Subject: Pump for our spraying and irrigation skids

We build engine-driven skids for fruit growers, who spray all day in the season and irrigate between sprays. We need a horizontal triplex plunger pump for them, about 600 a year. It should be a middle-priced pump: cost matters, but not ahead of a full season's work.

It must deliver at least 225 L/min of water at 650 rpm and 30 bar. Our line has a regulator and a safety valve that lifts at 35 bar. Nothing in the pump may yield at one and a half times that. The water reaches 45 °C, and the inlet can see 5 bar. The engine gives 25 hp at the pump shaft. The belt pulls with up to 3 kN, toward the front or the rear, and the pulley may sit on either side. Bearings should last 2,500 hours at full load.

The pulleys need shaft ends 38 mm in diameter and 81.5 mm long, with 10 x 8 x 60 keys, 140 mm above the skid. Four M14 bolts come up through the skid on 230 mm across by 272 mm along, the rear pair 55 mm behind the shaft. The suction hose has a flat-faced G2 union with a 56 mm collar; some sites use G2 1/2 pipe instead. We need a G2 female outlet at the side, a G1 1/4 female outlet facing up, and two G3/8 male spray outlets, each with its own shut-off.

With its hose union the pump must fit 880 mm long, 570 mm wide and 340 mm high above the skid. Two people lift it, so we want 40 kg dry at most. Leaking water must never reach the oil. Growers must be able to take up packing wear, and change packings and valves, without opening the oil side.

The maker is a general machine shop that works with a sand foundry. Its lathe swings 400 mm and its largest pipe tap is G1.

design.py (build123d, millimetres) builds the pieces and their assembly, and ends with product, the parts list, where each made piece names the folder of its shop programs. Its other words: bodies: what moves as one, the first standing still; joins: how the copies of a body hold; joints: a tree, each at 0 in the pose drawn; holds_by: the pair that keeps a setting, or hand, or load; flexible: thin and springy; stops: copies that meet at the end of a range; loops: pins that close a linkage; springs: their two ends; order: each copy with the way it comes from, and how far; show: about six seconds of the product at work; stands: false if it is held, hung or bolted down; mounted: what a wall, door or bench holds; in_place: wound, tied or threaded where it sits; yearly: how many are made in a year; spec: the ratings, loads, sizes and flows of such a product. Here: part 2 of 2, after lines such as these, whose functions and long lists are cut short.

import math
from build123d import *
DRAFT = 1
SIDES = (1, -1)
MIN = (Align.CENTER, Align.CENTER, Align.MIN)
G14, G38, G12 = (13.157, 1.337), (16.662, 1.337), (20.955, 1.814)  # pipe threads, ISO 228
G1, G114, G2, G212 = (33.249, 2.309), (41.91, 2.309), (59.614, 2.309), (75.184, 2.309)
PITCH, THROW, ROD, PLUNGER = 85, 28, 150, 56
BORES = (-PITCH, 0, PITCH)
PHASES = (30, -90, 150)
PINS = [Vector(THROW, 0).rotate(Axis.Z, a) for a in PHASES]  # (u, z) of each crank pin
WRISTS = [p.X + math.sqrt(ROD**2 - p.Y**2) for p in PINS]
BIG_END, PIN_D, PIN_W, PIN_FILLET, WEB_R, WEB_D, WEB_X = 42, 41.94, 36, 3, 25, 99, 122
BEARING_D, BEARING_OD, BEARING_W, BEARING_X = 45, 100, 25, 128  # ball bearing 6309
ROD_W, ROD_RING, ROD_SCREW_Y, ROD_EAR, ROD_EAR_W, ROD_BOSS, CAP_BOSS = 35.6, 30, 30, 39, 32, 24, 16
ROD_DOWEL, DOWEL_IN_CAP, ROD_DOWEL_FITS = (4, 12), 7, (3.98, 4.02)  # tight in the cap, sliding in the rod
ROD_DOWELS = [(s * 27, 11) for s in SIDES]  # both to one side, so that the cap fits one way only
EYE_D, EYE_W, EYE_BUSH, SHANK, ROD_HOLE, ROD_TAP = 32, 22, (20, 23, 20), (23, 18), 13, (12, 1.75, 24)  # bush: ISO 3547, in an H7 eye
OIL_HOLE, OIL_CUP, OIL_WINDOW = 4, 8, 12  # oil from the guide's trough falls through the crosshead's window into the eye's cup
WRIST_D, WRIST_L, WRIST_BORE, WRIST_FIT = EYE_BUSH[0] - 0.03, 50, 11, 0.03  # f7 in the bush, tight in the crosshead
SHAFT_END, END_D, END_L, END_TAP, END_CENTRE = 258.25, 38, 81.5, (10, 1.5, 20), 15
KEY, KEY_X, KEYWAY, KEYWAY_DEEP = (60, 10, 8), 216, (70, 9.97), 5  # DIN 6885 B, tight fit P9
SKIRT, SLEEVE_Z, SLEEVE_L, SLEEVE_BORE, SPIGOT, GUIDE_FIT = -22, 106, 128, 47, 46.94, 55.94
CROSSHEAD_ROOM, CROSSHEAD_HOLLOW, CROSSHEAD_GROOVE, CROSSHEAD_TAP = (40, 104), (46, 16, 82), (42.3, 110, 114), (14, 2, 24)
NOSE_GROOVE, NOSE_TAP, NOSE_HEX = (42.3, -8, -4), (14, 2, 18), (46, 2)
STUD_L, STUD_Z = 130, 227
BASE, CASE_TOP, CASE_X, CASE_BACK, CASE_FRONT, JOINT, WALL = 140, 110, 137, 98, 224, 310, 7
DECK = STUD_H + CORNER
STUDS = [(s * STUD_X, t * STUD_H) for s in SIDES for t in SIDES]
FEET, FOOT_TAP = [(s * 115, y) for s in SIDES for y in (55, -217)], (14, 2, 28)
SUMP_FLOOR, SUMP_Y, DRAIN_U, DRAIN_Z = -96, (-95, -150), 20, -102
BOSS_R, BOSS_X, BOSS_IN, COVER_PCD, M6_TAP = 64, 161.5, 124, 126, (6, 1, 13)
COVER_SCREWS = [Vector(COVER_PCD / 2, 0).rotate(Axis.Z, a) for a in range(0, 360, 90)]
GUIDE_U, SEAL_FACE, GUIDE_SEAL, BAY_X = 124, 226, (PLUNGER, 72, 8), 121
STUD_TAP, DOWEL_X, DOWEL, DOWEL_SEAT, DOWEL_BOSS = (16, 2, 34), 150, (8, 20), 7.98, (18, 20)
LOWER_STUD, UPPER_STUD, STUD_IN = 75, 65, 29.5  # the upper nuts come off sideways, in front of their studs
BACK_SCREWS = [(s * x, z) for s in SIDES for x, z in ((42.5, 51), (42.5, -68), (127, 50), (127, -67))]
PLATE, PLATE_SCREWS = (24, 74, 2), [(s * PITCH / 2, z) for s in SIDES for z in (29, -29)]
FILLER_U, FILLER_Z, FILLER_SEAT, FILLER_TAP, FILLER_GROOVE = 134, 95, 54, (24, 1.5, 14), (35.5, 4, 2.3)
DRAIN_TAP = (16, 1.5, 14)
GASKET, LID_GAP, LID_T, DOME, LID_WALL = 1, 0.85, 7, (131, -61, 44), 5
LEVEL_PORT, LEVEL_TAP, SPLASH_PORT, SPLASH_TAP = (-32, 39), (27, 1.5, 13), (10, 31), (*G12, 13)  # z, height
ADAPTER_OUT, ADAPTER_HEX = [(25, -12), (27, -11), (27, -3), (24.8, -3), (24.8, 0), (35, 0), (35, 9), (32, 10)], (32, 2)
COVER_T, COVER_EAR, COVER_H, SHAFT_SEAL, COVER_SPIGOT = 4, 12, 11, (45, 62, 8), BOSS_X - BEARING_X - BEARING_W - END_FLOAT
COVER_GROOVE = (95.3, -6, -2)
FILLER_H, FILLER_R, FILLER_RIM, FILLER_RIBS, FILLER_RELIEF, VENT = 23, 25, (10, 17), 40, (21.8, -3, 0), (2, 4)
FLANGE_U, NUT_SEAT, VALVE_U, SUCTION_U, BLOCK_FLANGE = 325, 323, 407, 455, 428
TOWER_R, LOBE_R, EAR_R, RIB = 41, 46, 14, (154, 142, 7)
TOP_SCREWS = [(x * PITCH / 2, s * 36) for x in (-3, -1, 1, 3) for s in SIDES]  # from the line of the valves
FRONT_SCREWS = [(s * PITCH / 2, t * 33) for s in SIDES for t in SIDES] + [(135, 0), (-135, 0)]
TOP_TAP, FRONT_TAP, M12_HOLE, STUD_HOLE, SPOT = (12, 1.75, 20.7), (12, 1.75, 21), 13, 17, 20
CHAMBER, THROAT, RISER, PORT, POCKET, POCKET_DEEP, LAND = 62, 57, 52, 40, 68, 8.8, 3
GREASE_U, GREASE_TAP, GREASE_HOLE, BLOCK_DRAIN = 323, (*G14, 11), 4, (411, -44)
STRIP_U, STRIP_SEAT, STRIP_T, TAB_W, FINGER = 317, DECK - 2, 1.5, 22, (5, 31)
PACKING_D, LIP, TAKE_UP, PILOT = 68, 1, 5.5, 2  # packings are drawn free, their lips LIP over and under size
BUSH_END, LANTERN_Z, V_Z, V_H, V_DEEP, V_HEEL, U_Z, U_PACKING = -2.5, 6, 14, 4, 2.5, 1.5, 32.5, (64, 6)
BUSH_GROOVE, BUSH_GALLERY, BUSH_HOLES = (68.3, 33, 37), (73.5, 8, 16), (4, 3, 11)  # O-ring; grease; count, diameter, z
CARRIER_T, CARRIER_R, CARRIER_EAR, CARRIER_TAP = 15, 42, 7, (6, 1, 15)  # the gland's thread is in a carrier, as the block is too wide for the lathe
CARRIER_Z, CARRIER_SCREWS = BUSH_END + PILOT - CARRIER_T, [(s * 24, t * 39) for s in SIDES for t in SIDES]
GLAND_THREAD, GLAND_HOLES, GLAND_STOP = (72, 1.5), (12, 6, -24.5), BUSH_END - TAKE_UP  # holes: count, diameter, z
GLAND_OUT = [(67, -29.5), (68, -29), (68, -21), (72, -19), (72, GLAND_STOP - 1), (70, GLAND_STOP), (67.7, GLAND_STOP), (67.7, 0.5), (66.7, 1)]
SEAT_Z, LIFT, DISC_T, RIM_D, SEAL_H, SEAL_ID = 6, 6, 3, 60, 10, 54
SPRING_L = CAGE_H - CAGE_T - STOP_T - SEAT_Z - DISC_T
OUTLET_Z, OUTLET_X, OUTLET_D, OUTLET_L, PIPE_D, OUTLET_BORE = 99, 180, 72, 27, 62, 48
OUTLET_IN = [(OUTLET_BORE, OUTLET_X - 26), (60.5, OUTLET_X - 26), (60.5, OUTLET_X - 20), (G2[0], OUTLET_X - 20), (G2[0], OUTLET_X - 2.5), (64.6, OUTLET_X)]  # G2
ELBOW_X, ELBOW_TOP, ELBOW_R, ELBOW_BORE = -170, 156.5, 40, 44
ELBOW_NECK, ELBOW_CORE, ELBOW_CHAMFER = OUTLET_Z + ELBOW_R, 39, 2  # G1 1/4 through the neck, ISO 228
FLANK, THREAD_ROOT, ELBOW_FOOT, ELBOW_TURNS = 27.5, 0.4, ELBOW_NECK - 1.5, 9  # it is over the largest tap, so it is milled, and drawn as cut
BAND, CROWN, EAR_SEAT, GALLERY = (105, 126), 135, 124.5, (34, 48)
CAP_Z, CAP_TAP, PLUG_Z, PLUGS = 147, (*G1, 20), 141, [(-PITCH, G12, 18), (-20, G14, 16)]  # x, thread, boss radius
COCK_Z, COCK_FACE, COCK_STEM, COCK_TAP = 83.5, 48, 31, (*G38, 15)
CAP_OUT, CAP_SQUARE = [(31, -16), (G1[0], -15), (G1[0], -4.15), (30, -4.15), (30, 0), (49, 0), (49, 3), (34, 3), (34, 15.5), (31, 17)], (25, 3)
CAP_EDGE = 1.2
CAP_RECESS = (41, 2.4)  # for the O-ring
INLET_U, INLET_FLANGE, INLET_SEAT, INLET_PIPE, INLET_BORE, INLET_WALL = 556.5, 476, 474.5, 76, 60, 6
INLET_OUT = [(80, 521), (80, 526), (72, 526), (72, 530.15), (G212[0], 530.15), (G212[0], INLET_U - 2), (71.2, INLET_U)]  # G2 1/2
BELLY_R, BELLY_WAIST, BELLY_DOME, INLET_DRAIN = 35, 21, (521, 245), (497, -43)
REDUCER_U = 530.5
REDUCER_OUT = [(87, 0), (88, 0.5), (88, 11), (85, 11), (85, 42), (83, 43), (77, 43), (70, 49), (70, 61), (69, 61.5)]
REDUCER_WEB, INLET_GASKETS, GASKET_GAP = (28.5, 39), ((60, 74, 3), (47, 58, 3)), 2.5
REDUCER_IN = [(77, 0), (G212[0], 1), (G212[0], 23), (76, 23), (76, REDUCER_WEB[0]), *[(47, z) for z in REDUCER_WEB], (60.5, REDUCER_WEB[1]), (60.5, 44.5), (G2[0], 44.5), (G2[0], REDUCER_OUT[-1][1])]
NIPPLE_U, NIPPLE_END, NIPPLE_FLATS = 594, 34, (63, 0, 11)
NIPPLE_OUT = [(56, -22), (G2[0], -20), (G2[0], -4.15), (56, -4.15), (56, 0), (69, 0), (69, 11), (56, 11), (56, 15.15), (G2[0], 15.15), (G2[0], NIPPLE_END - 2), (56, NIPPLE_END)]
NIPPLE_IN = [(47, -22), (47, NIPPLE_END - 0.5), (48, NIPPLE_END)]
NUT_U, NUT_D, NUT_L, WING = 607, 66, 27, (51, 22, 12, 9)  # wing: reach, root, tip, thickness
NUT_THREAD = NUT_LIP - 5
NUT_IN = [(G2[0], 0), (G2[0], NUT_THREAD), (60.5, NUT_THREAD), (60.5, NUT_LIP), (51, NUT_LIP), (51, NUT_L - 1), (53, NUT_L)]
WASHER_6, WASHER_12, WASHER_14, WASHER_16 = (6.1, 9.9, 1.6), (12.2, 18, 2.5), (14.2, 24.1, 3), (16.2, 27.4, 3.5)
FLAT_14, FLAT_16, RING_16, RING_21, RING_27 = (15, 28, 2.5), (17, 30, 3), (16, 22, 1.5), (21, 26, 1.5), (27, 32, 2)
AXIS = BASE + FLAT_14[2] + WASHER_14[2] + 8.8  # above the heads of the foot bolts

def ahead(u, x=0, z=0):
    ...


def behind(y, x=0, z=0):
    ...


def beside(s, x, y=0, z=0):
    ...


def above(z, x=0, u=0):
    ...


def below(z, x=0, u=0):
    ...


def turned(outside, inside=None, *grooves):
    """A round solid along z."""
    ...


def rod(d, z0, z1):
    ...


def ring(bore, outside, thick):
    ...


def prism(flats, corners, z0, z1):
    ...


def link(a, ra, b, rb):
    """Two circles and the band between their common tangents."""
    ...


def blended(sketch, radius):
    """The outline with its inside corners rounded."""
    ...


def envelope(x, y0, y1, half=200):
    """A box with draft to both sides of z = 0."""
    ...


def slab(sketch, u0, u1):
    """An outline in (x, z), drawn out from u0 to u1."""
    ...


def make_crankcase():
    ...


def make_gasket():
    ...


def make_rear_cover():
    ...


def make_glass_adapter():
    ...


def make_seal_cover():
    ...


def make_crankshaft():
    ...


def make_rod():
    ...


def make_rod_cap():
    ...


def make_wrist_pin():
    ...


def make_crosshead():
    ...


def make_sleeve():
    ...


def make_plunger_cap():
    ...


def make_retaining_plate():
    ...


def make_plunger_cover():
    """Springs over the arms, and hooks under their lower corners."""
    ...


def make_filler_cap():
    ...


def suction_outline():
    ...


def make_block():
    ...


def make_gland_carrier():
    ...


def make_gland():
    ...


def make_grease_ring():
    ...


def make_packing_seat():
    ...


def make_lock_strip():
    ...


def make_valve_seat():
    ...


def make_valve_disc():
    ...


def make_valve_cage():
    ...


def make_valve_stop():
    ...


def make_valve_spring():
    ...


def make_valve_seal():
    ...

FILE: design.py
def lobes(radius, waist, blend=6, ears=False):
    with BuildSketch() as outline:
        with Locations(*[(x, 0) for x in BORES]):
            Circle(radius)
        Rectangle(2 * PITCH, 2 * waist)
        for x, y in TOP_SCREWS[::2] if ears else []:
            add(link((x, 0), EAR_R + 1, (x, y), EAR_R))
            add(link((x, 0), EAR_R + 1, (x, -y), EAR_R))
    return blended(outline.sketch, blend)


def wedge(z0, z1):
    """A layer with draft to both sides of y = 0."""
    return Pos(0, 0, (z0 + z1) / 2) * Rot(90, 0, 0) * envelope(300, (z0 - z1) / 2, (z1 - z0) / 2, 60)

def elbow(d):
    """The quarter bend up to the elbow's neck."""
    with BuildPart() as bend:
        with BuildSketch(Plane.YZ.offset(ELBOW_X + ELBOW_R)):
            with Locations((0, OUTLET_Z)):
                Circle(d / 2)
        revolve(axis=Axis((ELBOW_X + ELBOW_R, 0, ELBOW_NECK), (0, 1, 0)), revolution_arc=90)
    return bend.part


def discharge_body():
    with BuildPart() as body:
        extrude(Pos(0, 0, DECK) * lobes(38, 24), BAND[0] + 2 - DECK)
        for outline, z0, z1, radius in ((lobes(45, 10, ears=True), *BAND, 2), (lobes(41, 10, 20), BAND[0] + 5, CROWN, 6)):
            with BuildPart() as layer:
                extrude(Pos(0, 0, z0 - 1) * outline, z1 - z0 + 1.5)
                fillet(layer.edges().group_by(Axis.Z)[-1], radius)
                add(wedge(z0 - 0.4, z1 + 0.4), mode=Mode.INTERSECT)
        collar = OUTLET_X - OUTLET_L
        add(beside(1, 0, 0, OUTLET_Z) * turned([(PIPE_D, PITCH), (PIPE_D, collar - 4), (OUTLET_D - 3, collar), (OUTLET_D, collar + 2), (OUTLET_D, OUTLET_X - 1.5), (OUTLET_D - 3, OUTLET_X)]))
        add(beside(1, 0, 0, OUTLET_Z) * rod(PIPE_D, ELBOW_X + ELBOW_R, -PITCH))
        add(elbow(PIPE_D))
        add(Pos(ELBOW_X, 0) * turned([(PIPE_D, ELBOW_NECK), (PIPE_D, ELBOW_TOP - 2.5), (PIPE_D - 5, ELBOW_TOP)]))
        add(Pos(PITCH, 0) * turned([(69, CROWN - 3), (66, CAP_Z - 6), (58, CAP_Z - 4), (55, CAP_Z)]))
        for x, _, r in PLUGS:
            add(Pos(x, 0) * turned([(2 * r + 2, CROWN - 2), (2 * r - 4, PLUG_Z - 2), (2 * r - 8, PLUG_Z)]))
        with Locations(*[ahead(0, s * PITCH, COCK_Z) for s in SIDES]):
            add(turned([(35, 20), (34, COCK_FACE - 2), (30, COCK_FACE)]))
    return body.part


def discharge_room(stock=0.0):
    """The passages of the discharge manifold; with stock, as they are cored."""
    with BuildPart() as room:
        with Locations(*[(x, 0) for x in BORES]):
            add(turned([(THROAT - 2 * stock, DECK), (THROAT - 2 * stock, DECK + LAND), (CHAMBER, DECK + LAND), (CHAMBER, CROWN - 13), (CHAMBER - 10, CROWN - 8)]))
        with BuildSketch(Plane.YZ):
            with Locations((0, OUTLET_Z + 1)):
                SlotOverall(GALLERY[1], GALLERY[0], rotation=90)
        extrude(amount=PITCH, both=True)
        add(beside(1, 0, 0, OUTLET_Z) * rod(OUTLET_BORE, PITCH, OUTLET_X))
        add(beside(1, 0, 0, OUTLET_Z) * rod(ELBOW_BORE, ELBOW_X + ELBOW_R, -PITCH))
        add(elbow(ELBOW_BORE))
        add(Pos(ELBOW_X, 0) * rod(ELBOW_CORE - 2 * stock, ELBOW_NECK - 1, ELBOW_TOP))
        add(Pos(PITCH, 0) * rod(G1[0] - 3.5 * stock, CROWN - 10, CAP_Z))
    return room.part


def elbow_groove():
    """One turn of the elbow's thread, from z = 0 on +x."""
    root, mouth = G114[0] / 2, ELBOW_CORE / 2 - 0.1
    half = THREAD_ROOT / 2 + (root - mouth) * math.tan(math.radians(FLANK))
    with BuildPart() as groove:
        with BuildLine():
            Helix(G114[1], G114[1], root)
        with BuildSketch(Plane.XZ):
            Polygon((mouth, -half), (root, -THREAD_ROOT / 2), (root, THREAD_ROOT / 2), (mouth, half), align=None)
        sweep(is_frenet=True)
    return groove.part


def make_discharge_manifold():
    with BuildPart() as manifold:
        add(discharge_body())
        add(discharge_room(), mode=Mode.SUBTRACT)
        with BuildPart(mode=Mode.SUBTRACT):
            add(beside(1, 0, 0, OUTLET_Z) * turned(OUTLET_IN[1:]))
            add(above(ELBOW_TOP, ELBOW_X) * turned([(ELBOW_CORE - 2, -ELBOW_CHAMFER - 1), (ELBOW_CORE + 2 * ELBOW_CHAMFER, 0)]))
            add(above(CAP_Z, PITCH) * rod(CAP_RECESS[0], -CAP_RECESS[1], 0))
            for x, thread, _ in PLUGS:
                add(above(PLUG_Z, x) * rod(thread[0], -22, 0))
            with Locations(*TOP_SCREWS):
                add([rod(M12_HOLE, DECK + 15, EAR_SEAT), rod(SPOT, EAR_SEAT, CROWN + 10)])
            with Locations(*[ahead(0, s * PITCH, COCK_Z) for s in SIDES]):
                add(rod(COCK_TAP[0], 25, COCK_FACE))
        groove = elbow_groove()
        for turn in range(ELBOW_TURNS):
            add(above(ELBOW_FOOT + turn * G114[1], ELBOW_X) * groove, mode=Mode.SUBTRACT)
    return manifold.part


def belly(wall, start):
    """The two domed branches of the suction manifold; with a wall, the room in them."""
    with BuildSketch() as outline:
        with Locations(*[(s * PITCH, 0) for s in SIDES]):
            Circle(BELLY_R - wall)
        Rectangle(2 * PITCH, 2 * (BELLY_WAIST - wall))
    apex, radius = BELLY_DOME
    with BuildPart() as part:
        add(slab(blended(outline.sketch, 14), start, apex + 5))
        with Locations((0, radius - apex)):
            Sphere(radius - wall, rotation=(0, 0, 90), mode=Mode.INTERSECT)
        fillet(part.faces().filter_by(GeomType.SPHERE)[0].edges(), 9 - wall)
    return part.part


def suction_body():
    with BuildPart() as body:
        add(slab(suction_outline(), SUCTION_U, INLET_FLANGE + 0.2))
        fillet(body.edges().group_by(Axis.Y)[0], 2.5)
        add(envelope(200, 0, -INLET_FLANGE), mode=Mode.INTERSECT)
        add(belly(0, SUCTION_U + 5))
        add(ahead(0) * turned([(INLET_PIPE + 6, INLET_FLANGE - 2), (INLET_PIPE, INLET_FLANGE + 3), (INLET_PIPE, INLET_OUT[0][1] - 2), *INLET_OUT]))
        with Locations(below(0, 0, INLET_DRAIN[0])):
            Cone(14.5, 13, -INLET_DRAIN[1], align=MIN)
    return body.part


def suction_room():
    """."""
    with BuildPart() as room:
        add(belly(INLET_WALL, SUCTION_U + 12))
        add(ahead(0) * rod(INLET_BORE, SUCTION_U + 12, INLET_U))
        with Locations(*[ahead(0, x) for x in BORES]):
            add(rod(PORT, SUCTION_U, SUCTION_U + 14))
    return room.part


def make_suction_manifold():
    with BuildPart() as manifold:
        add(suction_body())
        add(suction_room(), mode=Mode.SUBTRACT)
        with Locations(*[ahead(0, x, z) for x, z in FRONT_SCREWS]):
            add([rod(M12_HOLE, SUCTION_U, INLET_SEAT), rod(SPOT, INLET_SEAT, INLET_FLANGE + 5)], mode=Mode.SUBTRACT)
        add(below(INLET_DRAIN[1], 0, INLET_DRAIN[0]) * rod(DRAIN_TAP[0], -25, 0), mode=Mode.SUBTRACT)
    return manifold.part


def make_square_cap():
    with BuildPart() as square:
        add(prism(CAP_SQUARE[0], 4, 0, CAP_OUT[-1][1]))
        chamfer(square.edges().group_by(Axis.Z)[-1], CAP_EDGE)
    with BuildPart() as cap:
        add(turned(CAP_OUT))
        add(rod(60, CAP_SQUARE[1], 30) - square.part, mode=Mode.SUBTRACT)
    return cap.part


def make_reducer():
    return turned(REDUCER_OUT, REDUCER_IN)

def make_nipple():
    flats, z0, z1 = NIPPLE_FLATS
    with BuildPart() as nipple:
        add(turned(NIPPLE_OUT, NIPPLE_IN))
        add(prism(flats, 8, -50, 50), mode=Mode.INTERSECT)
    return nipple.part


def wing_nut_body():
    reach, root, tip, thick = WING
    with BuildPart() as blade:
        with BuildSketch(Plane.XY.offset(NUT_L - 1.5 - thick)):
            wing = Polygon((-root / 2, NUT_D / 2 - 9), (root / 2, NUT_D / 2 - 9), (tip / 2, reach), (-tip / 2, reach), align=None)
            fillet(wing.vertices(), 4)
        extrude(amount=thick, taper=2 * DRAFT)
        fillet(blade.edges().group_by(Axis.Z)[-1], 1.5)
    with BuildPart() as nut:
        add(turned([(NUT_D - 0.6, 0), (NUT_D, NUT_L - 1.5 - thick), (NUT_D - 0.4, NUT_L - 1), (NUT_D - 2.4, NUT_L)]))
        with PolarLocations(0, 3):
            add(blade.part)
    return nut.part


def make_wing_nut():
    with BuildPart() as nut:
        add(wing_nut_body())
        add(turned(NUT_IN), mode=Mode.SUBTRACT)
    return nut.part


# Bought parts. The taper threads of cocks and plugs seal with PTFE tape, and are drawn parallel

def make_socket_screw(d, length, head, key):
    with BuildPart() as screw:
        add(turned([(d - 1.2, -length), (d, 0.6 - length), (d, 0), (head, 0), (head, 0.9 * d), (head - 0.2 * d, d)]))
        add(prism(key, 6, 0.45 * d, d), mode=Mode.SUBTRACT)
    return screw.part


def hexagon(flats, z0, z1):
    edge = 0.08 * flats
    return prism(flats, 6, z0, z1) & turned([(0.98 * flats, z0), (1.2 * flats, z0 + edge), (1.2 * flats, z1 - edge), (0.98 * flats, z1)])


def make_bolt(d, length, flats, head, neck=0):
    with BuildPart() as bolt:
        add(turned([(d - 1.2, -length), (d, 0.6 - length), (d, neck)]))
        add(hexagon(flats, neck, neck + head))
    return bolt.part


def make_pan_screw(length):
    with BuildPart() as screw:
        add(turned([(4.8, -length), (6, 0.6 - length), (6, 0), (12, 0), (12, 2), (10.5, 3.6), (7.3, 4.6)]))
        with Locations((0, 0, 4.6)):
            for turn in (0, 90):
                Box(6.5, 1.3, 5, rotation=(0, 0, turn), mode=Mode.SUBTRACT)
    return screw.part


def make_nut():
    return hexagon(24, 0, 14.8) - rod(16, 0, 15)


def make_stud(d, length):
    return turned([(d - 1.2, -length), (d, 0.6 - length), (d, -0.6), (d - 1.2, 0)])


def make_dowel(d, length):
    return turned([(0.8 * d, 0), (d, 0.1 * d), (d, length - 0.1 * d), (0.8 * d, length)])


def make_spring_washer(bore, outside, thick):
    return ring(bore, outside, thick) - Pos(outside / 2, 0) * Box(outside, 0.4, 4 * thick)


def flat_seal(bore, outside, thick):
    """Drawn free, about its middle."""
    return Pos(0, 0, -thick / 2) * ring(bore, outside, thick)


def make_o_ring(bore, cord):
    return Torus((bore + cord) / 2, cord / 2)


def make_lip_seal(d, outside, w):
    """The air side is z = 0; lip and jacket are drawn free."""
    return turned([(outside - 1, 0), (outside + 0.2, 0.8), (outside + 0.2, w)], [(d + 2, 0), (d + 2, 0.3 * w), (d - LIP, 0.7 * w), (d + 3, 0.95 * w), (d + 5, 0.9 * w), (d + 5, 0.35 * w), (outside - 4, 0.35 * w), (outside - 4, w)])


def make_u_packing(outside, h):
    """The lips open toward +z."""
    mean, wide, tight = (PLUNGER + outside) / 2, outside + LIP, PLUNGER - LIP
    return turned([(outside, 0), (wide, h / 2), (wide, h), (outside - 2, h), (mean, h / 2)], [(PLUNGER, 0), (tight, h / 2), (tight, h), (PLUNGER + 2, h)])


def chevron(z, deep=V_DEEP):
    """A face of the V-packing set, from the plunger outward, with its point at z."""
    return [(PLUNGER, z + deep), ((PLUNGER + PACKING_D) / 2, z), (PACKING_D, z + deep)]


def make_v_packing():
    lips = V_H + V_DEEP
    return turned([*chevron(0), (PACKING_D + LIP, lips)], [(PLUNGER - LIP, lips), *chevron(V_H)])


def make_adapter_ring(male):
    """The hard end rings of the V-packing set, clear of plunger and bore."""
    high = V_DEEP + V_HEEL
    form = turned(chevron(0), chevron(high, 0)) if male else turned(chevron(0, 0), chevron(V_HEEL))
    return form & ring(PLUNGER + 0.2, PACKING_D - 0.2, high)


def make_eye_bush():
    return ring(*EYE_BUSH) - ahead(0, 0, EYE_BUSH[2] / 2) * rod(OIL_HOLE, 0, EYE_D)


def make_bearing(inner):
    """The balls are drawn as a band on the inner ring."""
    w = BEARING_W
    if inner:
        return turned([(62, 0), (62, 5), (83.9, 5), (83.9, w - 5), (62, w - 5), (62, w)], [(BEARING_D + 3, 0), (BEARING_D, 1.5), (BEARING_D, w - 1.5), (BEARING_D + 3, w)])
    return turned([(BEARING_OD - 3, 0), (BEARING_OD, 1.5), (BEARING_OD, w - 1.5), (BEARING_OD - 3, w)], [(82, 0), (82, 4.95), (84, 4.95), (84, w - 4.95), (82, w - 4.95), (82, w)])


def make_drain_plug():
    with BuildPart() as plug:
        add(turned([(14, -12), (16, -11), (16, 0), (21, 0), (21, 3)]))
        add(hexagon(17, 3, 9))
    return plug.part


def make_sight_glass():
    with BuildPart() as glass:
        add([rod(G12[0], -10, 0), hexagon(27, 0, 7)])
        add([rod(15, -10, 2), rod(17, 5, 7)], mode=Mode.SUBTRACT)
    return glass.part


def make_grease_cup():
    with BuildPart() as cup:
        add(turned([(G14[0], -8), (G14[0], 2), (16, 2), (16, 9), (33, 15), (35, 15), (35, 31), (38, 31), (38, 34), (37, 34.5)]))
        add(prism(17, 6, 2, 8))
        add(turned([(3, -8), (3, 8), (30, 17), (30, 32)]), mode=Mode.SUBTRACT)
    return cup.part


def make_cock_body():
    """Along y, about the ball; the inlet is toward +y."""
    with BuildPart() as body:
        with Locations(ahead(0)):
            add(turned([(G38[0], -COCK_STEM - 11), (G38[0], -23), (20, -23), (20, -15), (27, -15), (27, 12), (22, 12), (22, 19), (G38[0], 19), (G38[0], 27), (15, 28)]))
            add([hexagon(23, -23, -15), hexagon(25, 12, 20)])
        add(turned([(15, 0), (15, 19), (18, 19), (18, 24.5)]))
        add([ahead(0) * rod(10, -50, 50), rod(8.2, 0, 30)], mode=Mode.SUBTRACT)
        Sphere(9.05, mode=Mode.SUBTRACT)
    return body.part


def lever(x0, x1, grow):
    with BuildPart() as strip:
        with BuildSketch(Plane.XZ):
            with BuildLine():
                Polyline((-12, 24.8 - grow), (26 + grow / 2, 24.8 - grow), (42 + grow / 2, 40 - grow), (90, 40 - grow), (90, 42 + grow), (41 - grow / 2, 42 + grow), (25 - grow / 2, 26.8 + grow), (-12, 26.8 + grow), close=True)
            make_face()
        extrude(amount=15, both=True)
        with BuildSketch():
            add(link((0, 0), 9.5 + grow, (75, 0), 7 + grow))
            with Locations(((x0 + x1) / 2, 0)):
                Rectangle(x1 - x0, 40, mode=Mode.INTERSECT)
        extrude(amount=50, mode=Mode.INTERSECT)
    return strip.part


def make_cock_lever():
    """Ball, stem, lever and nut, drawn shut and as one."""
    with BuildPart() as part:
        Sphere(9)
        add([rod(8, 0, 36.5), lever(-20, 90, 0), hexagon(12, 26.8, 34)])
        Cylinder(5, 30, rotation=(0, 90, 0), mode=Mode.SUBTRACT)
    return part.part


def make_cock_grip():
    return lever(29, 90, 0.8) - lever(-20, 90, 0)


ROD_AT = [Plane((x, -p.X, p.Y), x_dir=(0, p.X - w, -p.Y), z_dir=(1, 0, 0)).location for x, p, w in zip(BORES, PINS, WRISTS)]
PLUNGER_AT = [ahead(w, x) for x, w in zip(BORES, WRISTS)]
PACKING_AT = [ahead(JOINT, x) for x in BORES]
VALVE_AT = [behind(POCKET_DEEP / 2 - SUCTION_U, x) for x in BORES] + [above(DECK - POCKET_DEEP / 2, x, VALVE_U) for x in BORES]
COCK_AT = [above(COCK_Z, s * PITCH, VALVE_U + COCK_FACE + COCK_STEM) for s in SIDES]
LID_AT = Pos(0, CASE_BACK + LID_GAP) * Rot(90, 0, 0) * Rot(0, 180, 0)
DRAIN_AT = [below(DRAIN_Z, 0, DRAIN_U), *[below(BLOCK_DRAIN[1], x, BLOCK_DRAIN[0]) for x in BORES], below(INLET_DRAIN[1], 0, INLET_DRAIN[0])]
ADAPTER_AT = LID_AT * Pos(0, LEVEL_PORT[0], LEVEL_PORT[1] + RING_27[2])
GLASS_AT = [ADAPTER_AT * Pos(0, 0, ADAPTER_OUT[-1][1]), LID_AT * Pos(0, *SPLASH_PORT)]
SIDE_SCREW_AT = [beside(s, BOSS_X + COVER_T, p.X, p.Y) for s in SIDES for p in COVER_SCREWS]
LID_SCREW_AT = [LID_AT * Pos(x, z, LID_T) for x, z in BACK_SCREWS]
PLATE_SCREW_AT = [ahead(SEAL_FACE + PLATE[2], x, z) for x, z in PLATE_SCREWS]
TOP_SCREW_AT = [above(EAR_SEAT, x, VALVE_U + y) for x, y in TOP_SCREWS]
FRONT_SCREW_AT = [ahead(INLET_SEAT, x, z) for x, z in FRONT_SCREWS]
ROD_SCREW_AT = [place * beside(-1, CAP_BOSS, s * ROD_SCREW_Y) for place in ROD_AT for s in SIDES]
STRIP_SCREW_AT = [above(STRIP_SEAT + STRIP_T, s * PITCH / 2, STRIP_U) for s in SIDES]
CARRIER_SCREW_AT = [behind(-CARRIER_Z - JOINT, c + x, z) for c in BORES for x, z in CARRIER_SCREWS]
NUT_AT = [ahead(NUT_SEAT, x, z) for x, z in STUDS]
FOOT_AT = [below(-BASE, x, -y) for x, y in FEET]


def copies(piece, places, z=0.0):
    return [place * Pos(0, 0, z) * piece for place in places]


def middle(groove):
    return (groove[1] + groove[2]) / 2


if __name__ == "__main__":
    both = [beside(s, 0) for s in SIDES]
    assembly = Compound(children=[
        Location() * make_crankcase(),  # Crankcase-1
        Location() * make_crankshaft(),  # Crankshaft-1
        *copies(Box(*KEY, align=MIN), [Pos(s * KEY_X, 0) for s in SIDES], END_D / 2 - KEYWAY_DEEP),  # Key
        *copies(make_bearing(True), both, BEARING_X),  # Bearing inner ring
        *copies(make_bearing(False), both, BEARING_X),  # Bearing outer ring
        *copies(make_seal_cover(), both, BOSS_X),  # Seal cover
        *copies(make_o_ring(95, 3), both, BOSS_X + middle(COVER_GROOVE)),  # Cover O-ring
        *copies(make_lip_seal(*SHAFT_SEAL), [beside(-s, -BOSS_X - COVER_H) for s in SIDES]),  # Shaft seal
        *copies(make_spring_washer(*WASHER_6), SIDE_SCREW_AT + LID_SCREW_AT + PLATE_SCREW_AT + STRIP_SCREW_AT + CARRIER_SCREW_AT),  # Spring washer M6
        *copies(make_pan_screw(16), SIDE_SCREW_AT, WASHER_6[2]),  # Side screw
        *copies(make_pan_screw(20), LID_SCREW_AT, WASHER_6[2]),  # Rear screw
        *copies(make_rod(), ROD_AT),  # Rod
        *copies(make_rod_cap(), [place * Rot(0, 0, 180) for place in ROD_AT]),  # Rod cap
        *copies(make_dowel(*ROD_DOWEL), [place * beside(1, 0, y, z) for place in ROD_AT for y, z in ROD_DOWELS], -DOWEL_IN_CAP),  # Rod dowel
        *copies(make_eye_bush(), [place * Pos(ROD, 0) for place in ROD_AT], -EYE_BUSH[2] / 2),  # Eye bush
        *copies(make_socket_screw(12, 35, 18, 10), ROD_SCREW_AT, WASHER_12[2]),  # Rod screw
        *copies(make_wrist_pin(), [place * beside(1, 0) for place in PLUNGER_AT], -WRIST_L / 2),  # Wrist pin
        *copies(make_crosshead(), PLUNGER_AT),  # Crosshead
        *copies(make_stud(14, STUD_L), PLUNGER_AT, STUD_Z),  # Plunger stud
        *copies(make_sleeve(), PLUNGER_AT, SLEEVE_Z),  # Sleeve
        *copies(make_plunger_cap(), PLUNGER_AT, SLEEVE_Z + SLEEVE_L),  # Plunger cap
        *copies(make_o_ring(42, 3), [place * Pos(0, 0, z) for z in (middle(CROSSHEAD_GROOVE), SLEEVE_Z + SLEEVE_L + middle(NOSE_GROOVE)) for place in PLUNGER_AT]),  # Sleeve O-ring
        *copies(make_lip_seal(*GUIDE_SEAL), [behind(-SEAL_FACE, x) for x in BORES]),  # Crosshead seal
        *copies(make_retaining_plate(), [ahead(SEAL_FACE, s * PITCH / 2) for s in SIDES]),  # Retaining plate
        *copies(make_bolt(6, 12, 10, 4), PLATE_SCREW_AT + STRIP_SCREW_AT, WASHER_6[2]),  # Bolt M6
        LID_AT * Pos(0, 0, -(GASKET + LID_GAP) / 2) * make_gasket(),  # Gasket-1
        LID_AT * make_rear_cover(),  # Rear cover-1
        ADAPTER_AT * Pos(0, 0, -RING_27[2]) * ring(*RING_27),  # Adapter ring-1
        ADAPTER_AT * make_glass_adapter(),  # Glass adapter-1
        *copies(ring(*RING_21), GLASS_AT),  # Glass ring
        *copies(make_sight_glass(), GLASS_AT, RING_21[2]),  # Sight glass
        above(FILLER_Z - FILLER_GROOVE[2] + 1.5, 0, FILLER_U) * make_o_ring(32.5, 3),  # Filler O-ring-1
        above(FILLER_Z, 0, FILLER_U) * make_filler_cap(),  # Filler cap-1
        *copies(ring(*RING_16), DRAIN_AT),  # Drain ring
        *copies(make_drain_plug(), DRAIN_AT, RING_16[2]),  # Drain plug
        *copies(ring(*FLAT_14), FOOT_AT),  # Washer M14
        *copies(make_spring_washer(*WASHER_14), FOOT_AT, FLAT_14[2]),  # Spring washer M14
        *copies(make_bolt(14, 30, 21, 8.8), FOOT_AT, FLAT_14[2] + WASHER_14[2]),  # Foot bolt
        *copies(make_stud(16, LOWER_STUD), [ahead(JOINT - STUD_IN, x, z) for x, z in STUDS[1::2]], LOWER_STUD),  # Stud
        *copies(make_stud(16, UPPER_STUD), [ahead(JOINT - STUD_IN, x, z) for x, z in STUDS[::2]], UPPER_STUD),  # Upper stud
        *copies(make_dowel(*DOWEL), [ahead(JOINT - DOWEL[1] / 2, s * DOWEL_X) for s in SIDES]),  # Dowel
        Location() * make_plunger_cover(),  # Plunger cover-1
        Location() * make_block(),  # Cylinder block-1
        *copies(ring(*FLAT_16), NUT_AT),  # Washer M16
        *copies(make_spring_washer(*WASHER_16), NUT_AT, FLAT_16[2]),  # Spring washer M16
        *copies(make_nut(), NUT_AT, FLAT_16[2] + WASHER_16[2]),  # Nut
        *copies(make_packing_seat(), PACKING_AT),  # Packing seat
        *copies(make_o_ring(68, 3), PACKING_AT, middle(BUSH_GROOVE)),  # Seat O-ring
        *copies(make_u_packing(*U_PACKING), PACKING_AT, U_Z),  # U-packing
        *copies(make_adapter_ring(True), PACKING_AT, V_Z + V_HEEL + 2 * V_H),  # Spreader ring
        *copies(make_v_packing(), [place * Pos(0, 0, z) for z in (V_H, 0) for place in PACKING_AT], V_Z + V_HEEL),  # V-packing
        *copies(make_adapter_ring(False), PACKING_AT, V_Z),  # Support ring
        *copies(make_grease_ring(), PACKING_AT, LANTERN_Z),  # Grease ring
        *copies(ring(PLUNGER - LIP, PACKING_D + LIP, 6), PACKING_AT, LANTERN_Z - 6),  # Grease packing
        *copies(make_gland_carrier(), PACKING_AT, CARRIER_Z),  # Gland carrier
        *copies(make_socket_screw(6, 30, 10, 5), CARRIER_SCREW_AT, WASHER_6[2]),  # Carrier screw
        *copies(make_gland(), PACKING_AT),  # Gland
        Location() * make_lock_strip(),  # Lock strip-1
        *copies(make_grease_cup(), [above(DECK, x, GREASE_U) for x in BORES]),  # Grease cup
        *copies(make_valve_seat(), VALVE_AT),  # Valve seat
        *copies(make_valve_disc(), VALVE_AT, SEAT_Z),  # Valve disc
        *copies(make_valve_spring(), VALVE_AT, SEAT_Z + DISC_T),  # Valve spring
        *copies(make_valve_stop(), VALVE_AT),  # Valve stop
        *copies(make_valve_cage(), VALVE_AT),  # Valve cage
        *copies(make_valve_seal(), VALVE_AT),  # Valve seal
        Location() * make_suction_manifold(),  # Suction manifold-1
        above(0, 0, VALVE_U) * make_discharge_manifold(),  # Discharge manifold-1
        *copies(make_spring_washer(*WASHER_12), TOP_SCREW_AT + FRONT_SCREW_AT + ROD_SCREW_AT),  # Spring washer M12
        *copies(make_socket_screw(12, 80, 18, 10), TOP_SCREW_AT, WASHER_12[2]),  # Discharge screw
        *copies(make_socket_screw(12, 40, 18, 10), FRONT_SCREW_AT, WASHER_12[2]),  # Suction screw
        above(CAP_Z - CAP_RECESS[1] / 2, PITCH, VALVE_U) * make_o_ring(35, 3),  # Cap O-ring-1
        above(CAP_Z, PITCH, VALVE_U) * make_square_cap(),  # Square cap-1
        above(PLUG_Z, PLUGS[0][0], VALVE_U) * make_bolt(G12[0], 11, 22, 6, 3),  # Large plug-1
        above(PLUG_Z, PLUGS[1][0], VALVE_U) * make_bolt(G14[0], 9, 14, 6, 3),  # Small plug-1
        *copies(make_cock_body(), COCK_AT),  # Cock body
        *copies(make_cock_lever(), COCK_AT),  # Cock lever
        *copies(make_cock_grip(), COCK_AT),  # Cock grip
        ahead(REDUCER_U) * make_reducer(),  # Reducer-1
        ahead(REDUCER_U + REDUCER_WEB[0] - GASKET_GAP / 2) * flat_seal(*INLET_GASKETS[0]),  # Inlet gasket-1
        *copies(flat_seal(*INLET_GASKETS[1]), [ahead(REDUCER_U + REDUCER_WEB[1]), ahead(NIPPLE_U + NIPPLE_END)], GASKET_GAP / 2),  # Nipple gasket
        ahead(NIPPLE_U) * Rot(0, 0, 22.5) * make_nipple(),  # Nipple-1
        ahead(NUT_U) * make_wing_nut(),  # Wing nut-1
    ])
    assembly.move(Pos(0, 0, AXIS))

def up(place, x=0.0, y=0.0, z=0.0):
    """A point of a placed piece, above the floor."""
    return (Pos(0, 0, AXIS) * place * Pos(x, y, z)).position


def named(piece, *numbers):
    return [f"{piece}-{n}" for n in numbers]


def every(piece, count):
    return named(piece, *range(1, count + 1))


def thread(male, size, start, end, axis=(0, 0, 1), at=(0, 0, 0)):
    return {"male": male, "d": size[0], "pitch": size[1], "from": Vector(at) + Vector(axis) * start, "to": Vector(at) + Vector(axis) * end}


def made(name, material, finish, *threads):
    return {name: {"folder": name.lower().replace(" ", "_"), "material": material, "finish": finish, **({"threads": threads} if threads else {})}}


def bought(name, title, material=None, finish=None, *threads):
    given = {"material": material, "finish": finish, "threads": threads}
    return {name: {"bought": title, **{key: value for key, value in given.items() if value}}}


def put(copies, way, travel, **more):
    return {"put": copies, "from": way, "travel": travel, **more}


def lifts(angle):
    """A suction valve is open while its plunger draws back, and a discharge valve while it pushes."""
    speeds = [math.sin(math.radians(phase - angle)) for phase in PHASES]
    return {f"valve {n + 1}": LIFT * (way * speeds[n % 3] > 0.1) for n, way in enumerate((-1, -1, -1, 1, 1, 1))}


def sideways(piece, travel, each=1):
    """The right-hand copies of a piece, then the left-hand ones."""
    return [put(named(piece, *range(1 + k * each, 1 + (k + 1) * each)), (s, 0, 0), travel) for k, s in enumerate(SIDES)]


UP, DOWN, FRONT, BACK, RIGHT = (0, 0, 1), (0, 0, -1), (0, -1, 0), (0, 1, 0), (1, 0, 0)
CAST, BAR, STAINLESS, BRASS, NITRILE = "aluminium A356", "aluminium 6061-T6", "stainless steel 304", "brass C360", ("rubber NBR", "black rubber")
PLATED, COCK = ("spring steel", "zinc steel"), "lever cock R3/8 taper male to G3/8 male, brass ball valve with PTFE seats, 50 bar"
THREE, SIX = (1, 2, 3), (1, 2, 3, 4, 5, 6)
VALVE_WAY = [BACK] * 3 + [UP] * 3
PUSHED_ON = {f"{piece}-{n}": (0, p.X - WEB_D / 2 - 9, 0) for n, p in zip(THREE, PINS) for piece in ("Rod", "Eye bush", "Crosshead", "Wrist pin")}
CAP_WAYS = [(37.5, (0, 1, -8)), (33.5, (0, 1, 9.5)), (17, (0, 1, -1.7), (0, 13, -3.7))]  # off the pin, then toward the rear opening
BAR_RATED, PUMP = 35, Location()
STUD_SET, UPPER_TIP = {"Washer M16": 0, "Spring washer M16": FLAT_16[2], "Nut": FLAT_16[2] + WASHER_16[2]}, JOINT - STUD_IN + UPPER_STUD

product = {
    "name": "Triplex plunger pump",
    "yearly": 600,
    "pieces": {
        **made("Crankcase", CAST, "#00a2cf paint", thread(False, FILLER_TAP, 0, -FILLER_TAP[2], at=(0, -FILLER_U, FILLER_Z)),
               *(thread(False, STUD_TAP, JOINT - STUD_TAP[2], JOINT, FRONT, (x, 0, z)) for x, z in STUDS)),
        **made("Rear cover", CAST, "aluminium", thread(False, LEVEL_TAP, 0, -LEVEL_TAP[2], at=(0, *LEVEL_PORT))),
        **made("Gasket", *NITRILE),
        **made("Glass adapter", BAR, "aluminium", thread(True, LEVEL_TAP, -12, -3)),
        **made("Filler cap", "PA6", "black plastic", thread(True, FILLER_TAP, 2 - FILLER_TAP[2], FILLER_RELIEF[1])),
        **made("Seal cover", CAST, "aluminium"),
        **made("Crankshaft", "alloy steel 42CrMo4", "ground steel"),
        **made("Rod", CAST, "aluminium"),
        **made("Rod cap", CAST, "aluminium"),
        **made("Wrist pin", "case-hardening steel 16MnCr5", "ground steel"),
        **made("Crosshead", "stainless steel 420", "ground steel"),
        **made("Sleeve", "stainless steel 420", "ground steel"),
        **made("Plunger cap", STAINLESS, "stainless steel"),
        **made("Retaining plate", STAINLESS, "stainless steel"),
        "Plunger cover": {"folder": "plunger_cover", "material": STAINLESS, "finish": "stainless steel", "flexible": True},
        **made("Cylinder block", CAST, "#b39410 paint"),
        **made("Packing seat", BRASS, "brass"),
        **made("Grease ring", BRASS, "brass"),
        **made("Gland carrier", STAINLESS, "stainless steel", thread(False, GLAND_THREAD, 0, CARRIER_T - PILOT)),
        **made("Gland", BRASS, "brass", thread(True, GLAND_THREAD, GLAND_OUT[3][1], GLAND_STOP)),
        **made("Lock strip", STAINLESS, "stainless steel"),
        **made("Valve seat", "stainless steel 420", "stainless steel"),
        **made("Valve disc", "stainless steel 420", "stainless steel"),
        **made("Valve spring", STAINLESS, "stainless steel"),
        **made("Valve stop", "acetal (POM)", "white plastic"),
        **made("Valve cage", STAINLESS, "stainless steel"),
        **made("Valve seal", *NITRILE),
        **made("Suction manifold", CAST, "#a8672f paint", thread(True, G212, REDUCER_U, INLET_U, FRONT)),
        **made("Discharge manifold", CAST, "#a8672f paint", thread(False, G1, CROWN - 8, CAP_Z, at=(PITCH, 0, 0))),
        **made("Square cap", BAR, "aluminium", thread(True, G1, -16, -4.15)),
        **made("Reducer", BAR, "aluminium", thread(False, G212, 0, 23), thread(False, G2, 44.5, REDUCER_OUT[-1][1])),
        **made("Nipple", BAR, "aluminium", thread(True, G2, -22, -4.15), thread(True, G2, 15.15, NIPPLE_END)),
        **made("Wing nut", CAST, "aluminium", thread(False, G2, 0, NUT_THREAD)),
        **bought("Key", "parallel key DIN6885 B 10 x 8 x 60", "steel C45", "bright steel"),
        **bought("Bearing inner ring", "ball bearing 6309 C3, 45 x 100 x 25", "bearing steel 100Cr6", "ground steel"),
        **bought("Bearing outer ring", "ball bearing 6309 C3, 45 x 100 x 25", "bearing steel 100Cr6", "ground steel"),
        **bought("Shaft seal", "rotary shaft seal 45 x 62 x 8, type A, nbr", "rubber NBR", "#8c9088 rubber"),
        **bought("Crosshead seal", "oil seal 56 x 72 x 8 for a sliding rod, nbr", *NITRILE),
        **bought("U-packing", "U-packing 56 x 64 x 6, nbr", *NITRILE),
        **bought("V-packing", "V-packing 56 x 68 x 4, nbr and fabric", *NITRILE),
        **bought("Spreader ring", "male adapter ring of a V-packing set 56 x 68, POM", "acetal (POM)", "white plastic"),
        **bought("Support ring", "female adapter ring of a V-packing set 56 x 68, POM", "acetal (POM)", "white plastic"),
        **bought("Grease packing", "square packing ring 56 x 68 x 6, nbr", *NITRILE),
        **bought("Eye bush", "wrapped bronze bush ISO 3547 20 x 23 x 20, CuSn8, with oil hole", "phosphor bronze", "bronze"),
        **bought("Cover O-ring", "ORING 95x3", *NITRILE),
        **bought("Sleeve O-ring", "ORING 42x3", *NITRILE),
        **bought("Seat O-ring", "ORING 68x3", *NITRILE),
        **bought("Filler O-ring", "ORING 32.5x3", *NITRILE),
        **bought("Cap O-ring", "ORING 35x3", *NITRILE),
        **bought("Inlet gasket", "flat sealing ring 60 x 74 x 3, nbr", *NITRILE),
        **bought("Nipple gasket", "flat sealing ring 47 x 58 x 3, nbr", *NITRILE),
        **bought("Drain ring", "flat sealing ring DIN 7603 16 x 22 x 1.5, aluminium", "aluminium 1050-H14", "aluminium"),
        **bought("Glass ring", "flat sealing ring DIN 7603 21 x 26 x 1.5, copper", "copper", "copper"),
        **bought("Adapter ring", "flat sealing ring DIN 7603 27 x 32 x 2, copper", "copper", "copper"),
        **bought("Drain plug", "screw plug DIN910 M16x1.5, stainless A2, hexagon head 17", STAINLESS, "stainless steel", thread(True, DRAIN_TAP, 0, -12)),
        **bought("Large plug", "hexagon head taper plug R1/2, brass", "brass", "brass", thread(True, G12, 3, -11)),
        **bought("Small plug", "hexagon head taper plug R1/4, brass", "brass", "brass", thread(True, G14, 3, -9)),
        **bought("Sight glass", "oil sight glass G1/2, hexagon 27", "brass", "brass", thread(True, G12, 0, -10)),
        **bought("Grease cup", "screw-down grease cup DIN 3411 size 3, G1/4", "steel", "zinc steel", thread(True, G14, 2, -8)),
        **bought("Cock body", COCK, "brass", "brass", thread(True, G38, 23, COCK_STEM + 11, BACK)),
        **bought("Cock lever", COCK, "stainless steel", "stainless steel"),
        **bought("Cock grip", COCK, "PVC", "#d0141e plastic"),
        **bought("Side screw", "ISO7045 M6x16"),
        **bought("Rear screw", "ISO7045 M6x20"),
        **bought("Bolt M6", "ISO4017 M6x12"),
        **bought("Rod screw", "ISO4762 M12x35"),  # 25 N m: 10 kN each against 2 kN of pull on the cap, and 85 MPa under the washer
        **bought("Carrier screw", "ISO4762 M6x30", STAINLESS, "stainless steel"),
        **bought("Discharge screw", "ISO4762 M12x80", None, "zinc steel"),  # 35 N m: 14.6 kN each against 9.5 kN at 52.5 bar, and 95 MPa in the ears
        **bought("Suction screw", "ISO4762 M12x40", None, "zinc steel"),
        **bought("Foot bolt", "ISO4017 M14x30"),
        **bought("Stud", f"ROD M16x{LOWER_STUD}"),
        **bought("Upper stud", f"ROD M16x{UPPER_STUD}"),
        **bought("Plunger stud", "ROD M14x130", STAINLESS, "stainless steel"),
        **bought("Dowel", "ISO2338 8x20"),
        **bought("Rod dowel", "ISO2338 4x12"),
        **bought("Nut", "ISO4032 M16"),
        **bought("Washer M14", "ISO7089 M14"),
        **bought("Washer M16", "ISO7089 M16"),
        **bought("Spring washer M6", "spring lock washer M6, DIN 7980, square section, 6.1 x 9.9 x 1.6", *PLATED),
        **bought("Spring washer M12", "spring lock washer M12, DIN 7980, square section, 12.2 x 18 x 2.5", *PLATED),
        **bought("Spring washer M14", "spring lock washer M14, DIN 127 B, 14.2 x 24.1 x 3", *PLATED),
        **bought("Spring washer M16", "spring lock washer M16, DIN 127 B, 16.2 x 27.4 x 3.5", *PLATED),
    },
    "bodies": {
        "frame": ["Crankcase-1"],
        "crank": ["Crankshaft-1", *every("Key", 2), *every("Bearing inner ring", 2)],
        **{f"rod {n}": [f"Rod-{n}", f"Rod cap-{n}", f"Eye bush-{n}", *named("Rod dowel", 2 * n - 1, 2 * n), *named("Rod screw", 2 * n - 1, 2 * n), *named("Spring washer M12", 2 * n + 13, 2 * n + 14)] for n in THREE},
        **{f"plunger {n}": [*(f"{piece}-{n}" for piece in ("Crosshead", "Wrist pin", "Plunger stud", "Sleeve", "Plunger cap")), *named("Sleeve O-ring", n, n + 3)] for n in THREE},
        **{f"disc {n}": [f"Valve disc-{n}"] for n in SIX},
        **{f"lever {n}": [f"Cock lever-{n}", f"Cock grip-{n}"] for n in (1, 2)},
    },
    "joins": [
        *([f"Wrist pin-{n}", f"Crosshead-{n}", "press"] for n in THREE),
        *([f"Eye bush-{n}", f"Rod-{n}", "press"] for n in THREE),
        *([f"Rod dowel-{k}", f"Rod cap-{n}", "press"] for n in THREE for k in (2 * n - 1, 2 * n)),
        *([f"Crosshead seal-{n}", "Crankcase-1", "press"] for n in THREE),
        *([f"{piece}-{n}", seat, "press"] for n in (1, 2) for piece, seat in (("Key", "Crankshaft-1"), ("Bearing inner ring", "Crankshaft-1"), ("Dowel", "Crankcase-1"), ("Shaft seal", f"Seal cover-{n}"))),
        *([f"Plunger stud-{n}", f"{piece}-{n}", "glue"] for n in THREE for piece in ("Crosshead", "Plunger cap")),  # anaerobic thread lock
        ["Plunger cover-1", "Crankcase-1", "clamp"],
    ],
    "joints": [
        {"name": "crank", "type": "hinge", "on": "frame", "moves": "crank", "at": up(PUMP), "axis": RIGHT},
        *({"name": f"big end {n}", "type": "hinge", "on": "crank", "moves": f"rod {n}", "at": up(place), "axis": RIGHT} for n, place in zip(THREE, ROD_AT)),
        *({"name": f"plunger {n}", "type": "slide", "on": "frame", "moves": f"plunger {n}", "at": up(place), "axis": FRONT, "range": [ROD - THROW - w, ROD + THROW - w]}
          for n, place, w in zip(THREE, PLUNGER_AT, WRISTS)),
        *({"name": f"valve {n}", "type": "slide", "on": "frame", "moves": f"disc {n}", "at": up(place, z=SEAT_Z), "axis": way, "range": [0, LIFT]} for n, place, way in zip(SIX, VALVE_AT, VALVE_WAY)),
        *({"name": f"cock {n}", "type": "hinge", "on": "frame", "moves": f"lever {n}", "at": up(place), "axis": DOWN, "range": [0, 90], "holds_by": [f"Cock lever-{n}", f"Cock body-{n}"]}
          for n, place in zip((1, 2), COCK_AT)),
    ],
    "loops": [{"between": [f"rod {n}", f"plunger {n}"], "at": up(place), "axis": RIGHT} for n, place in zip(THREE, PLUNGER_AT)],
    "stops": [{"joint": f"valve {n}", "at": at, "between": [f"Valve disc-{n}", f"{piece}-{n}"]} for n in SIX for at, piece in ((0, "Valve seat"), (LIFT, "Valve stop"))],
    "springs": [{"copy": f"Valve spring-{n}", "from": [f"disc {n}", up(place, z=SEAT_Z + DISC_T)], "to": ["frame", up(place, z=SEAT_Z + DISC_T + SPRING_L)]} for n, place in zip(SIX, VALVE_AT)],
    "order": [
        {"put": ["Crankcase-1"]},
        *(step for n in THREE for step in (
            {"group": f"runner {n}", "steps": [{"put": [f"Rod-{n}"]}, put([f"Eye bush-{n}"], RIGHT, 30), put([f"Crosshead-{n}"], FRONT, 60), put([f"Wrist pin-{n}"], RIGHT, 60)]},
            put([f"@runner {n}"], BACK, 400))),
        put(["Crankshaft-1"], RIGHT, 430, aside=PUSHED_ON),
        *(put([f"Bearing inner ring-{n}", f"Bearing outer ring-{n}"], (s, 0, 0), 140) for n, s in zip((1, 2), SIDES)),
        *(step for n, s in zip((1, 2), SIDES) for step in (
            {"group": f"side {n}", "steps": [{"put": [f"Seal cover-{n}"]}, put([f"Shaft seal-{n}"], (s, 0, 0), 15), put([f"Cover O-ring-{n}"], (-s, 0, 0), 15)]},
            put([f"@side {n}"], (s, 0, 0), 115))),
        *sideways("Spring washer M6", 10, 4), *sideways("Side screw", 25, 4),
        *(step for n, p, w, (out, *turns) in zip(THREE, PINS, WRISTS, CAP_WAYS) for step in (
            {"group": f"cap {n}", "steps": [{"put": [f"Rod cap-{n}"]}, put(named("Rod dowel", 2 * n - 1, 2 * n), (0, p.X - w, -p.Y), 15),
                                            *(put(named(piece, k - 1, k), (0, w - p.X, p.Y), 40) for piece, k in (("Spring washer M12", 2 * n + 14), ("Rod screw", 2 * n)))]},
            {"put": [f"@cap {n}"], "path": [Vector(0, w - p.X, p.Y) * out / ROD, *turns, (0, 110, 0)]})),
        put(["Gasket-1"], BACK, 10), put(["Rear cover-1"], BACK, 20), put(named("Spring washer M6", *range(9, 17)), BACK, 50), put(every("Rear screw", 8), BACK, 70),
        *(put(copies, BACK, 30) for copies in (["Adapter ring-1"], ["Glass adapter-1"], every("Glass ring", 2), every("Sight glass", 2))),
        *(put(copies, FRONT, 260) for copies in (
            every("Crosshead seal", 3), every("Retaining plate", 2), named("Spring washer M6", 17, 18, 19, 20), every("Bolt M6", 4),
            every("Plunger stud", 3), every("Sleeve O-ring", 3), every("Sleeve", 3), every("Stud", 2), every("Upper stud", 2), every("Dowel", 2))),
        *(step for n in THREE for step in (
            {"group": f"nose {n}", "steps": [{"put": [f"Plunger cap-{n}"]}, put([f"Sleeve O-ring-{n + 3}"], BACK, 25)]}, put([f"@nose {n}"], FRONT, 40))),
        put(["Plunger cover-1"], FRONT, 200),
        {"group": "head", "steps": [
            {"put": ["Cylinder block-1"]},
            *(step for n in THREE for step in (
                {"group": f"seat {n}", "steps": [{"put": [f"Packing seat-{n}"]}, put([f"Seat O-ring-{n}"], FRONT, 15), put([f"U-packing-{n}"], FRONT, 15)]}, put([f"@seat {n}"], BACK, 60))),
            *(put(copies, BACK, 50) for copies in (
                every("Spreader ring", 3), every("V-packing", 3), named("V-packing", 4, 5, 6), every("Support ring", 3), every("Grease ring", 3), every("Grease packing", 3),
                every("Gland carrier", 3), named("Spring washer M6", *range(23, 35)), every("Carrier screw", 12), every("Gland", 3))),
            put(["Lock strip-1"], UP, 50), put(named("Spring washer M6", 21, 22), UP, 30), put(named("Bolt M6", 5, 6), UP, 30),
            *(step for n, way in zip(SIX, VALVE_WAY) for step in (
                {"group": f"valve {n}", "steps": [{"put": [f"Valve cage-{n}"]}, *(put([f"Valve {piece}-{n}"], -Vector(way), 35) for piece in ("stop", "spring", "disc", "seat")),
                                                  {"put": [f"Valve seal-{n}"], "in_place": "opened"}]},  # stretched over the two flanges
                put([f"@valve {n}"], FRONT if n in THREE else UP, 50))),
            put(["Suction manifold-1"], FRONT, 30), put(named("Spring washer M12", *range(9, 15)), FRONT, 90), put(every("Suction screw", 6), FRONT, 130),
            {"group": "outlet", "steps": [  # the cocks' levers only have room to swing round while the manifold is off
                {"put": ["Discharge manifold-1"]}, *(put([f"Cock {piece}-{n}" for piece in ("body", "lever", "grip")], FRONT, 40) for n in (1, 2))]},
            put(["@outlet"], UP, 50), put(every("Spring washer M12", 8), UP, 40), put(every("Discharge screw", 8), UP, 110)]},
        put(["@head"], FRONT, 150),
        *(put(named(piece, 2, 4), FRONT, 40) for piece in STUD_SET),
        *({"put": named(piece, n), "path": [(0, NUT_SEAT + z - UPPER_TIP - 0.3, 0), (40 * s, 0, 0)]} for piece, z in STUD_SET.items() for n, s in zip((1, 3), SIDES)),
        put(["Large plug-1", "Small plug-1", *every("Grease cup", 3), *every("Key", 2), "Cap O-ring-1", "Filler O-ring-1"], UP, 70), put(["Square cap-1", "Filler cap-1"], UP, 30),
        *(put([name], FRONT, 40) for name in ("Inlet gasket-1", "Reducer-1", "Nipple gasket-1", "Nipple-1", "Nipple gasket-2", "Wing nut-1")),
        *(put(copies, DOWN, 40) for copies in (every("Drain ring", 5), every("Drain plug", 5), every("Washer M14", 4), every("Spring washer M14", 4), every("Foot bolt", 4))),
    ],
    "stands": False,
    "mounted": ["Crankcase-1"],  # the foot bolts hold it on a level base; they are drawn run home, without the base
    "spec": {
        "size": [2 * SHAFT_END, None, None], "grams": 49300, "mates": [["Suction manifold-1", "G2 1/2"], ["Discharge manifold-1", "G2"], ["Discharge manifold-1", "G1 1/4"], ["Nipple-1", "G2"]],
        "loads": [{"in": "Cylinder block-1", "bar": BAR_RATED}, {"in": "Discharge manifold-1", "bar": BAR_RATED}, {"joint": "crank", "newton_metres": 270}],
        "work": [{"drive": "crank", "by": "motor", "out": "plunger 2", "travel": 2 * THROW, "newtons": round(BAR_RATED / 10 * math.pi * PLUNGER**2 / 4), "rated": 274000}],  # 25 hp at 650 rpm
        "flows": [
            {"of": "water", "bar": BAR_RATED, "in": up(ahead(INLET_U - 5)), "out": up(beside(1, OUTLET_X - 5, -VALVE_U, OUTLET_Z)), "bore": 28,
             "open": {f"valve {n}": LIFT for n in SIX}, "shut": {f"valve {n}": 0 for n in SIX}},
            {"of": "water", "bar": BAR_RATED, "in": up(beside(1, OUTLET_X - 5, -VALVE_U, OUTLET_Z)), "out": up(COCK_AT[0], y=-25), "open": {"cock 1": 90}, "shut": {"cock 1": 0}, "bore": 8}],
    },
    "show": [
        {"move": {"cock 1": 90, "cock 2": 90}, "seconds": 1},
        *({"move": {"crank": angle, **lifts(angle)}, "seconds": 0.33, "steady": True} for angle in range(30, 720, 60)),
        {"move": {"crank": 720, **{f"valve {n}": 0 for n in SIX}}, "seconds": 0.2, "steady": True},
        {"move": {"cock 1": 0, "cock 2": 0}, "seconds": 1},
    ],
}
